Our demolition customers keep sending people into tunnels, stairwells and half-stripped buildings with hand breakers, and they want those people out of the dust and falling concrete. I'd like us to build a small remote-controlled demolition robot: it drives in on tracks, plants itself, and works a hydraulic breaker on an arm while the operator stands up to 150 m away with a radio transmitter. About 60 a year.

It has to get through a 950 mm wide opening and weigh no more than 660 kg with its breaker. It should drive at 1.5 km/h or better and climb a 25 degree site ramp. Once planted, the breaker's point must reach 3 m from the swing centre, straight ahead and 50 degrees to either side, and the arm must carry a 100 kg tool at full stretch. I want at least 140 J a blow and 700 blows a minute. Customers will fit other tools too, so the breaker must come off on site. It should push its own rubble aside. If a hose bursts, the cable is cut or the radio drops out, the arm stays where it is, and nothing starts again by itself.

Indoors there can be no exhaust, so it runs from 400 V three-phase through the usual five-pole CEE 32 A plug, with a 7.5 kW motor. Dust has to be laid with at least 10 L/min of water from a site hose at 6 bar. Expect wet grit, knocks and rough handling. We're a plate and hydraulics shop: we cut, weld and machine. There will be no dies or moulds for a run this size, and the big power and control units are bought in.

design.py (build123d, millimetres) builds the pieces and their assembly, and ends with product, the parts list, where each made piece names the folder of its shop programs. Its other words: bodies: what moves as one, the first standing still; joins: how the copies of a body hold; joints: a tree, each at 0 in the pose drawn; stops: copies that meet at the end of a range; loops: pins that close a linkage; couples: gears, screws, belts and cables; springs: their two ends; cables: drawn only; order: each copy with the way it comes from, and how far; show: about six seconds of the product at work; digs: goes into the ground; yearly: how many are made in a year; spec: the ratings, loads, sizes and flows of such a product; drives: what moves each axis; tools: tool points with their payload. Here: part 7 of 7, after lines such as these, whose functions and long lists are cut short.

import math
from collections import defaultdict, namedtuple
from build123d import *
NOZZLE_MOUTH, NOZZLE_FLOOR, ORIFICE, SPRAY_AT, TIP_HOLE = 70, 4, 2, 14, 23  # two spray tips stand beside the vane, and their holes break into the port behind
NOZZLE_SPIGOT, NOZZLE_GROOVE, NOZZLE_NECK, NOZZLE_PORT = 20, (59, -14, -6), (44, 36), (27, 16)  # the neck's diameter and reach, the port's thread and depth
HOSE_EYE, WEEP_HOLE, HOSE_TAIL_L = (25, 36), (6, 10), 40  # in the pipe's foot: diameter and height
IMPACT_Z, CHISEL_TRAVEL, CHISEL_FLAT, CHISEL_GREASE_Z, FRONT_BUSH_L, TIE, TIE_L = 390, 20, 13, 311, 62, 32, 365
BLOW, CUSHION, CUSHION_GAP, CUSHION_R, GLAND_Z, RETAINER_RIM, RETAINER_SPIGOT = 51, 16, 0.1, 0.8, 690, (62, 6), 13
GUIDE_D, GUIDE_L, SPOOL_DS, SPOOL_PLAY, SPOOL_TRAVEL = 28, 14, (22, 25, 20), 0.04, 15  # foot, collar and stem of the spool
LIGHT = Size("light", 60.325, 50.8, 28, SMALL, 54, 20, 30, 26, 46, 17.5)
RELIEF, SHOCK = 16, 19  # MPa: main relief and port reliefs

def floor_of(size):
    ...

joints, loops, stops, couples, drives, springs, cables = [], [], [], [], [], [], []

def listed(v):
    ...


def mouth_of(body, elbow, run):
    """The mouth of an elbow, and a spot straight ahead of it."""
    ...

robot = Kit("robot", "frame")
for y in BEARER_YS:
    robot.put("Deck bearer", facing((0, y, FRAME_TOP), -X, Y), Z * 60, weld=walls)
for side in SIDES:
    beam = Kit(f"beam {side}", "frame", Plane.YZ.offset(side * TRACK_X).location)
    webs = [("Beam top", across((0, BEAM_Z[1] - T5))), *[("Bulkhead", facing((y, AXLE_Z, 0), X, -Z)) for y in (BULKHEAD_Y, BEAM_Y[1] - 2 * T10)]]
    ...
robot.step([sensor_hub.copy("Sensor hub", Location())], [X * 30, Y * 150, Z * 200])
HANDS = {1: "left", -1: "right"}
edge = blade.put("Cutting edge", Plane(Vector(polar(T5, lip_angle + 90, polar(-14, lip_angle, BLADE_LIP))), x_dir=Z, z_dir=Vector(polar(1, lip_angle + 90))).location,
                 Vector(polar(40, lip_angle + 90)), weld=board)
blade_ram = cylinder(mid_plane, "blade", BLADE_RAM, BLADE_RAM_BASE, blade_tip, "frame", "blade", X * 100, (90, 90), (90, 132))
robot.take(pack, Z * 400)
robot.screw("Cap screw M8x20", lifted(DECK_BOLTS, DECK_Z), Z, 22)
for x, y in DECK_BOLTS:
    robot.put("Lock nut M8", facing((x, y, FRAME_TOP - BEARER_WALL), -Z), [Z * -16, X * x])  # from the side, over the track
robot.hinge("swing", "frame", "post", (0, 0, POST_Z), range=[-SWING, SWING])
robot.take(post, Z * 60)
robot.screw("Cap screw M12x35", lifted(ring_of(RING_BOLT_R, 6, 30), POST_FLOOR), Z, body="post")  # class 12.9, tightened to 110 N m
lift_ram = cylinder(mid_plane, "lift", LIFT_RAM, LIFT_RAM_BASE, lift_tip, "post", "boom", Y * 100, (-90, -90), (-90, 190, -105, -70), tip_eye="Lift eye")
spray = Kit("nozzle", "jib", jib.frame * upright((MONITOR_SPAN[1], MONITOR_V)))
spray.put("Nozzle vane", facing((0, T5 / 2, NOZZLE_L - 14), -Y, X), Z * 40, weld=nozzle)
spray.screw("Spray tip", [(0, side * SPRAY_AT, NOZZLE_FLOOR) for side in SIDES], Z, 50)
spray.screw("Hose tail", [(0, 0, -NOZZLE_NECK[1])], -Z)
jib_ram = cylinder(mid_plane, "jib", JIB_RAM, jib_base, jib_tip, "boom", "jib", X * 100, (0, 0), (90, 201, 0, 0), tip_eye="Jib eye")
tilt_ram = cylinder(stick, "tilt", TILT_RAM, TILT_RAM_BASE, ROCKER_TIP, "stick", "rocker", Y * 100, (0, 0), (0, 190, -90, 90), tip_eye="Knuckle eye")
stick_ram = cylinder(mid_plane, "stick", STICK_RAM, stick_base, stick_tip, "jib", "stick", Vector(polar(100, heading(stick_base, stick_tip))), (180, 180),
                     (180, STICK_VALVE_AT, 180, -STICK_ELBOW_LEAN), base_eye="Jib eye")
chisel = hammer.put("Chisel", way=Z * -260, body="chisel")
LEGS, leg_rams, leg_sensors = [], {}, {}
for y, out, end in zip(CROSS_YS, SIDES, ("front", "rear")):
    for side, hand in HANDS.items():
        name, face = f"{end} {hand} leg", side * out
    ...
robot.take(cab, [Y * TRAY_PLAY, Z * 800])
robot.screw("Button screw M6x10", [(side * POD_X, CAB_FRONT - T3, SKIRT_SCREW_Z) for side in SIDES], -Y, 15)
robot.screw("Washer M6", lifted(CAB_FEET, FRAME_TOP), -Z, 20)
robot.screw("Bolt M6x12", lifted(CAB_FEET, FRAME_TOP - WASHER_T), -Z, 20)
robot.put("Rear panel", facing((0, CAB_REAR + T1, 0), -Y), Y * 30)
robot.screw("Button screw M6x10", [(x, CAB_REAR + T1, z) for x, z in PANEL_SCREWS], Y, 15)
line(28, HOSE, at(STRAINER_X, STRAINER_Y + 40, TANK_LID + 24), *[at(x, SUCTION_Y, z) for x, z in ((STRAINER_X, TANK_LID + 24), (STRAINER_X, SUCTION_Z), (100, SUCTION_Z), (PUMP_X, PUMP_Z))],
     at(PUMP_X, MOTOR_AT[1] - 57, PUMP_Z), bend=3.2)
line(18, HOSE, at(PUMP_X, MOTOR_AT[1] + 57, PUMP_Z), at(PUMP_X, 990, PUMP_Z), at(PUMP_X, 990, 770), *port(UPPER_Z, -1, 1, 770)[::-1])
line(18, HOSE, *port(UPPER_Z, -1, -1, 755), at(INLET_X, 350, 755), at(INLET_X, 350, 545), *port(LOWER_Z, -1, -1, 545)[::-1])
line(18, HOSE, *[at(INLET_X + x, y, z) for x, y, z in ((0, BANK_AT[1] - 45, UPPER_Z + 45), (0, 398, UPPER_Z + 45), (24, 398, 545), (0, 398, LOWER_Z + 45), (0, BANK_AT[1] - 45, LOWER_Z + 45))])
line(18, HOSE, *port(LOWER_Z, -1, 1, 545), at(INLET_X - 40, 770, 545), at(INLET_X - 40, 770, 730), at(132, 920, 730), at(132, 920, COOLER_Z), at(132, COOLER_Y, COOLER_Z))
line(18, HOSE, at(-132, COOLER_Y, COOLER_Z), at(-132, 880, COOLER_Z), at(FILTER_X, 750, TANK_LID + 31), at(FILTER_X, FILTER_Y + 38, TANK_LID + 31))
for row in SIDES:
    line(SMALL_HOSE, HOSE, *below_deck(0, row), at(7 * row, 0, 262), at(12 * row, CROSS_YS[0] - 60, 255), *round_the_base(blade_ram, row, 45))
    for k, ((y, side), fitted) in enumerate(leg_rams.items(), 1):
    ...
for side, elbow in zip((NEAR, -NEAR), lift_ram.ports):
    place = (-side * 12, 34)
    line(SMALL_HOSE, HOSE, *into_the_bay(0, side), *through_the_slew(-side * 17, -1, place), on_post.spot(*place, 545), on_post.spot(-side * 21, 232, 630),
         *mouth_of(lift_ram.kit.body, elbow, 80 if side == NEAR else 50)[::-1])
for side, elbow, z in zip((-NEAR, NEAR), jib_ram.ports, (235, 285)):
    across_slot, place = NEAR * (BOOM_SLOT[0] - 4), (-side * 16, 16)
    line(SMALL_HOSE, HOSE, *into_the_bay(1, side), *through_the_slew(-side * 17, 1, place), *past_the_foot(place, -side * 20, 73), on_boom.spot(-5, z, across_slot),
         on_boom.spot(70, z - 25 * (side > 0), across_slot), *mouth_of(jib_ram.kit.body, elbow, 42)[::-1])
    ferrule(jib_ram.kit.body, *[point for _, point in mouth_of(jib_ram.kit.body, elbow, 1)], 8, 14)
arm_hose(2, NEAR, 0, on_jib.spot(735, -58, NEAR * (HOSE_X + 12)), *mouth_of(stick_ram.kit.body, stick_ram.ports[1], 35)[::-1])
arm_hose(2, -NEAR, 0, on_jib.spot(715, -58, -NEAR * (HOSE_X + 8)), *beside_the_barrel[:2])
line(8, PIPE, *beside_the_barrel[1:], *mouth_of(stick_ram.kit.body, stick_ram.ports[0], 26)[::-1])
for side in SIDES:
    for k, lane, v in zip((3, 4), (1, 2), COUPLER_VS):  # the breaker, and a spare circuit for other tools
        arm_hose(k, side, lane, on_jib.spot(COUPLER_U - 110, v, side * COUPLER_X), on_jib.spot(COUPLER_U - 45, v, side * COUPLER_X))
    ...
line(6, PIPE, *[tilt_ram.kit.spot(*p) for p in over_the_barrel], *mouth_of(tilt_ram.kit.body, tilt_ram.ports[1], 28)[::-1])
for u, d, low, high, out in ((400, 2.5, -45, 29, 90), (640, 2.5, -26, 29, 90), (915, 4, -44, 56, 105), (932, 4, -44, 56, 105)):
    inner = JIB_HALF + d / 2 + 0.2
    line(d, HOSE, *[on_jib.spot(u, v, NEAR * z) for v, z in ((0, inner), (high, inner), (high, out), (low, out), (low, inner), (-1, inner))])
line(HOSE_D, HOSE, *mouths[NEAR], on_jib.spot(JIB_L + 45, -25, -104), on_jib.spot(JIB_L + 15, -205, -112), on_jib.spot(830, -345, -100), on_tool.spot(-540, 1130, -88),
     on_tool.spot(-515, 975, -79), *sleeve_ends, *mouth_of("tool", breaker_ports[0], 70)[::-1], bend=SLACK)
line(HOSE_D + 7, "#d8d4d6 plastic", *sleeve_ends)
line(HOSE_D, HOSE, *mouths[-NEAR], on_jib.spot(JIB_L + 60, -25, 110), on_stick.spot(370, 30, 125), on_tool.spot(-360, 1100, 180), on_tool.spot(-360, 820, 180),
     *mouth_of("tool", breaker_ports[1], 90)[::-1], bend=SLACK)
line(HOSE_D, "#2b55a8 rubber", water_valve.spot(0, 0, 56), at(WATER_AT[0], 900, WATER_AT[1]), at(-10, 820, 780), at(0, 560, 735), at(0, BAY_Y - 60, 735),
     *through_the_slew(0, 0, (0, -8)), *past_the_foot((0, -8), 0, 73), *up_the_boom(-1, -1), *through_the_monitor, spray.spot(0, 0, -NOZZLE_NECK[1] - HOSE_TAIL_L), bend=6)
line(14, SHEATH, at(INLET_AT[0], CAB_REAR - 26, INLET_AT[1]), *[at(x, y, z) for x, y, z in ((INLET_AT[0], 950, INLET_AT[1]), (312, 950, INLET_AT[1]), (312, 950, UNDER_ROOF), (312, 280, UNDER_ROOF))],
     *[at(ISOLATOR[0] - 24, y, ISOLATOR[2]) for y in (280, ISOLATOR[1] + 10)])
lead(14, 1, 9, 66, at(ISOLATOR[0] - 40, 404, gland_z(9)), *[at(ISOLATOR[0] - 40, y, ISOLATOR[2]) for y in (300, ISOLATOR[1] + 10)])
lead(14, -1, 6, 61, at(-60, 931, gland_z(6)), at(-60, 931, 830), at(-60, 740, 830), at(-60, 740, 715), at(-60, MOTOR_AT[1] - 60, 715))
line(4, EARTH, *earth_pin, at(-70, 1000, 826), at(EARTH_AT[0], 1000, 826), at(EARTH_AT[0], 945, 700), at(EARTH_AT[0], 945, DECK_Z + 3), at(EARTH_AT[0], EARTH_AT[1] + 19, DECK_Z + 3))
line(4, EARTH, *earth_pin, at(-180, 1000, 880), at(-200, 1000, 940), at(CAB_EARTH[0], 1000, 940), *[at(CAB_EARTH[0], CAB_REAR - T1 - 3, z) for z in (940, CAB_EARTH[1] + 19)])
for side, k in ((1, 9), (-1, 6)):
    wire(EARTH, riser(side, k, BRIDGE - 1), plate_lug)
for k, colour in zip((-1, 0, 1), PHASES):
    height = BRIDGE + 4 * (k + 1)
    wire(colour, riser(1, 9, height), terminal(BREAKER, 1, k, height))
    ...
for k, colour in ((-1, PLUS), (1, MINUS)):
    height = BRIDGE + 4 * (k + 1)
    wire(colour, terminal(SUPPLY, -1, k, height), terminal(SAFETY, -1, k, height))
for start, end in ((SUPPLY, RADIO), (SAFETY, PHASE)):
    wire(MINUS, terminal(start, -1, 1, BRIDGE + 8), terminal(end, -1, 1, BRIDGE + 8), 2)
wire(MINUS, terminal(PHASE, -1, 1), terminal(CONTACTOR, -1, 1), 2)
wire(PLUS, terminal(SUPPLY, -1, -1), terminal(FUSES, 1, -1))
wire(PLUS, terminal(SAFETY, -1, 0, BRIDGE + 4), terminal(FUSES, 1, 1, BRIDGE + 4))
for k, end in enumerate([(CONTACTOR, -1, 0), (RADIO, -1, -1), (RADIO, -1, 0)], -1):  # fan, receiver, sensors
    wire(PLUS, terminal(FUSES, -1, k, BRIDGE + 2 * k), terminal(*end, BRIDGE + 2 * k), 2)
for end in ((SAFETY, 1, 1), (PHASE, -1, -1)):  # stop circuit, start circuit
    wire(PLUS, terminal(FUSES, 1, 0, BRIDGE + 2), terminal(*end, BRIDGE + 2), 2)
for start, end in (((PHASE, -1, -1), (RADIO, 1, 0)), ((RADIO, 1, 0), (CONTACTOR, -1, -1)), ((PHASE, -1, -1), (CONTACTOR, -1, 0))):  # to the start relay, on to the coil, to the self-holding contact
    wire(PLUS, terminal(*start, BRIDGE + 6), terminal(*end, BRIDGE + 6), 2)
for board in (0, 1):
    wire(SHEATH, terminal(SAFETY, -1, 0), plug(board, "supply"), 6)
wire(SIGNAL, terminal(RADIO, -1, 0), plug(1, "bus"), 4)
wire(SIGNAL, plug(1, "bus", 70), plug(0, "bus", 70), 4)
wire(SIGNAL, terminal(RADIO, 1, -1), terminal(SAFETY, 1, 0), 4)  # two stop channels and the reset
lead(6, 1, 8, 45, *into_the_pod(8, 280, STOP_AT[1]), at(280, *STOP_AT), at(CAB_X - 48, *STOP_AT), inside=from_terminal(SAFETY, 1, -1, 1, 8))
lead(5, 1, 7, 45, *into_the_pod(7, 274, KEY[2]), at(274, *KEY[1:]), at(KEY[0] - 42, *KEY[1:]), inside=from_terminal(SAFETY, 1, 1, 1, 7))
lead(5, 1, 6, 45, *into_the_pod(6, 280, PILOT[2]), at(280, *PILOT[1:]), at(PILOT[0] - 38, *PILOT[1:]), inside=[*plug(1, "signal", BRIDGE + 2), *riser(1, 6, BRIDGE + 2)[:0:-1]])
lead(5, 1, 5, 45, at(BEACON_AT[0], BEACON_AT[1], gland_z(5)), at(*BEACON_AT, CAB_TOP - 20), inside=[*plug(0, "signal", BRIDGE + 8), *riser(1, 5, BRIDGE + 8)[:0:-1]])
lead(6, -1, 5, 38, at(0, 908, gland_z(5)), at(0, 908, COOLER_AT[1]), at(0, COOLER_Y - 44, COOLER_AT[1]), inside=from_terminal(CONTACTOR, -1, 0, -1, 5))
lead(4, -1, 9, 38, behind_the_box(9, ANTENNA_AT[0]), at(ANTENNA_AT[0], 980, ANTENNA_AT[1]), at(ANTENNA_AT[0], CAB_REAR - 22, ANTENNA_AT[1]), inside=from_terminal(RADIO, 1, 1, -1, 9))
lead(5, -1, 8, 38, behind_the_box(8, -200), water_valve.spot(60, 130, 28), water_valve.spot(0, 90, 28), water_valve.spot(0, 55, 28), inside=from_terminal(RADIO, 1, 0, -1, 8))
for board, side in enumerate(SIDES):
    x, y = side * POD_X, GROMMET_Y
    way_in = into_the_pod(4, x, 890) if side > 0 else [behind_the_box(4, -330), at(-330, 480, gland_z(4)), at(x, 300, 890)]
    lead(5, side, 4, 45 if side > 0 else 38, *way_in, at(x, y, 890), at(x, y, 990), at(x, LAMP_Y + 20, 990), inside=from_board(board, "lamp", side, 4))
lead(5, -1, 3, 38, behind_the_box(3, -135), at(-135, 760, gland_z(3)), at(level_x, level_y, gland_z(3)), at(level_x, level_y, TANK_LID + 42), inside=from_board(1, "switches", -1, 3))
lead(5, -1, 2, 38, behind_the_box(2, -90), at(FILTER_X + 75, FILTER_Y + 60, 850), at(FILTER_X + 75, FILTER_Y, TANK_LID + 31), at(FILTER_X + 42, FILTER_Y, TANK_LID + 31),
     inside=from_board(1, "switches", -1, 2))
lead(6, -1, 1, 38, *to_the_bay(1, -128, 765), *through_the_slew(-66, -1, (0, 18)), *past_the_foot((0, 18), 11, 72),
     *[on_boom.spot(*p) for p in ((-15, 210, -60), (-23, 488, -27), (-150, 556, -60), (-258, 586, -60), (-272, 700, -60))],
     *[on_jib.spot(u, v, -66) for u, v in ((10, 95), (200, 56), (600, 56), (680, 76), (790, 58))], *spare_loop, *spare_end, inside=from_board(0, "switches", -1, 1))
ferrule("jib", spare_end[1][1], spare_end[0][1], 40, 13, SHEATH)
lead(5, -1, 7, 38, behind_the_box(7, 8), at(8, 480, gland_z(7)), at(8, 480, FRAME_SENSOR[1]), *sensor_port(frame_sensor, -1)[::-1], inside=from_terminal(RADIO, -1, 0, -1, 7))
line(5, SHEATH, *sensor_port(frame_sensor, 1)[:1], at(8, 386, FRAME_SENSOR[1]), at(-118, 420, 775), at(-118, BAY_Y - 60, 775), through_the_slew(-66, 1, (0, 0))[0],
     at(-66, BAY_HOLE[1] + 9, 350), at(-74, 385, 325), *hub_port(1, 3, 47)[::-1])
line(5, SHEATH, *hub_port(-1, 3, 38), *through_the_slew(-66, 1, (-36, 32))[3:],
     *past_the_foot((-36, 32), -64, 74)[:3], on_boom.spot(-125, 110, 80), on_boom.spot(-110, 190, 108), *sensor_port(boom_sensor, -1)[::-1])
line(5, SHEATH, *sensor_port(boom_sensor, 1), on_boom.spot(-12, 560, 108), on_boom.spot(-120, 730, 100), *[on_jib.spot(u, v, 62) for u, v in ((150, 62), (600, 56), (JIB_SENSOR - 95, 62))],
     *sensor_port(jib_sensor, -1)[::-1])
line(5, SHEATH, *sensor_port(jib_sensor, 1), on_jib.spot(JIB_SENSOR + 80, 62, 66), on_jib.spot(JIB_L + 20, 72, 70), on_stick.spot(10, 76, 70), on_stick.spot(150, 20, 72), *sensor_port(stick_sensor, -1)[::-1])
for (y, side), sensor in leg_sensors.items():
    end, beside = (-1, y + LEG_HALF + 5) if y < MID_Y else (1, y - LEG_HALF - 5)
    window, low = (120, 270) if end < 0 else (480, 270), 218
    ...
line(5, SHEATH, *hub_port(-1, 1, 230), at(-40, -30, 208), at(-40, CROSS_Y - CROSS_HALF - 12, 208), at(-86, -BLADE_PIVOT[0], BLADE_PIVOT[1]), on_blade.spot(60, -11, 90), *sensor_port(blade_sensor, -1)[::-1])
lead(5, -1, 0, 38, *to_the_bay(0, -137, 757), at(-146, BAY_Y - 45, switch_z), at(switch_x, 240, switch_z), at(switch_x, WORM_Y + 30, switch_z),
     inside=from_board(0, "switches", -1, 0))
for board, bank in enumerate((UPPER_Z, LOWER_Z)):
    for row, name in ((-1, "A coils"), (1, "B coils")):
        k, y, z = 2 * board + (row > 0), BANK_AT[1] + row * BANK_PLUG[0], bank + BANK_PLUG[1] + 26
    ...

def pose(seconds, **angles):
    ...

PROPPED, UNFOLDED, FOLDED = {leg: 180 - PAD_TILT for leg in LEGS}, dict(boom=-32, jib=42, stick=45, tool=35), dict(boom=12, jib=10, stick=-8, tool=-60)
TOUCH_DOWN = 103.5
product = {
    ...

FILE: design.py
    # 400 V, 3 phases, 16 A: inlet > isolator > earth-leakage breaker (20 A) > contactor with overload relay > pump motor (7.5 kW, 15 A), in 4 x 2.5 mm2. The phase relay and
    #   the power supply hang on the breaker. Earth goes from the inlet to a screw of its own on the deck, on the cabinet and on the mounting plate, and on in the motor's cable.
    # 24 V, 15 A: power supply > safety relay's contacts, and fuse block. Its branches: 1 A stop circuit, 2 A radio receiver, 2 A tilt sensors (0.5 mm2), and 5 A through an
    #   auxiliary contact of the contactor to the cooler's fan (3.3 A).
    # 24 V switched, 10 A: safety relay > both driver boards, and a 2 A fuse > start circuit and the receiver's water relay > water valve (0.3 A). The stop button (two channels),
    #   the key switch and the loss of the radio open it: pump and water stop, every spool centres, the valves on the cylinders hold the axes and the springs set the tracks' brakes.
    # Start: the transmitter resets the safety relay, which only wakes the boards and the beacon. Its start button then closes the receiver's start relay: switched 24 V >
    #   phase relay > start relay, bridged by the contactor's self-holding contact > overload relay > coil. After a stop, a trip or a power cut the pump stays off until then.
    # CAN: board 1 < board 2 < radio receiver > the cabinet's tilt sensor > the hub in the frame > those of boom, jib and stick in a row, and of each leg and the blade; each in one
    #   lead with its supply. Each board has a 10 A fuse, 1 A for its sensor leads, and 16 PWM outputs of 1.4 A that limit a short circuit, and makes its own 5 V (0.5 A).
    #   A TVS array at its bus socket clamps both CAN lines.
    #   The coils hang on a high-side switch that is closed only during a move. The board reads each coil's output back, and opens that switch if one is on unasked.
    #   Board 1: the upper bank's 14 coils (0.8 A each: boom, jib, stick, breaker, spare, tool, swing) by two looms, its pressure sensor, the left lamp (1.1 A), the beacon,
    #     the swing's two limit contacts (both close in the middle), and a spare 24 V lead that ends in a cap on the second section.
    #   Board 2: the lower bank's 14 coils (blade, four outriggers, two tracks) by two looms, its pressure sensor, the right lamp, the pilot lamp, and the level and
    #     temperature switch and the filter's. The operator closes every loop by eye: the tilt sensors only lock out.
    "cables": cables,
    "order": robot.steps,
    "digs": [chisel, edge],
    "show": [
        {**pose(0.4, boom=FOLDED["boom"], jib=FOLDED["jib"]), "light": True},
        pose(0.5, **FOLDED),
        pose(0.5, **{f"{hand} track": -180 for hand in HANDS.values()}),
        pose(1, blade=-37, **{leg: TOUCH_DOWN for leg in LEGS}),
        pose(1.2, **UNFOLDED),
        pose(0.7, swing=35, blow=CUSHION, spool=SPOOL_TRAVEL),
        pose(1, boom=-39.2, jib=36, stick=22, tool=-20),
        pose(0.2, boom=-39.8, chisel=CHISEL_TRAVEL),
        *[pose(0.09, blow=CUSHION + BLOW * up, spool=SPOOL_TRAVEL * (1 - up)) for up in (1, 0) * 3],
        pose(1, boom=-30, tool=-10, swing=-20, chisel=0),
    ],
    "spec": {"grams": 660000, "volts": 400, "watts": 7500,
             "flows": [{"of": "hydraulic oil", "bar": 10 * RELIEF, "in": listed(mouth_of("", tilt_ram.base_elbow, -3)[1][1]), "out": tilt_ram.kit.point(0, 0, floor_of(LIGHT) + 20), "bore": 5},
                       {"of": "water", "bar": 6, "in": spray.point(0, 0, 3 - NOZZLE_NECK[1] - HOSE_TAIL_L), "out": spray.point(0, SPRAY_AT, NOZZLE_FLOOR + 10), "bore": ORIFICE - 0.5}]},
}
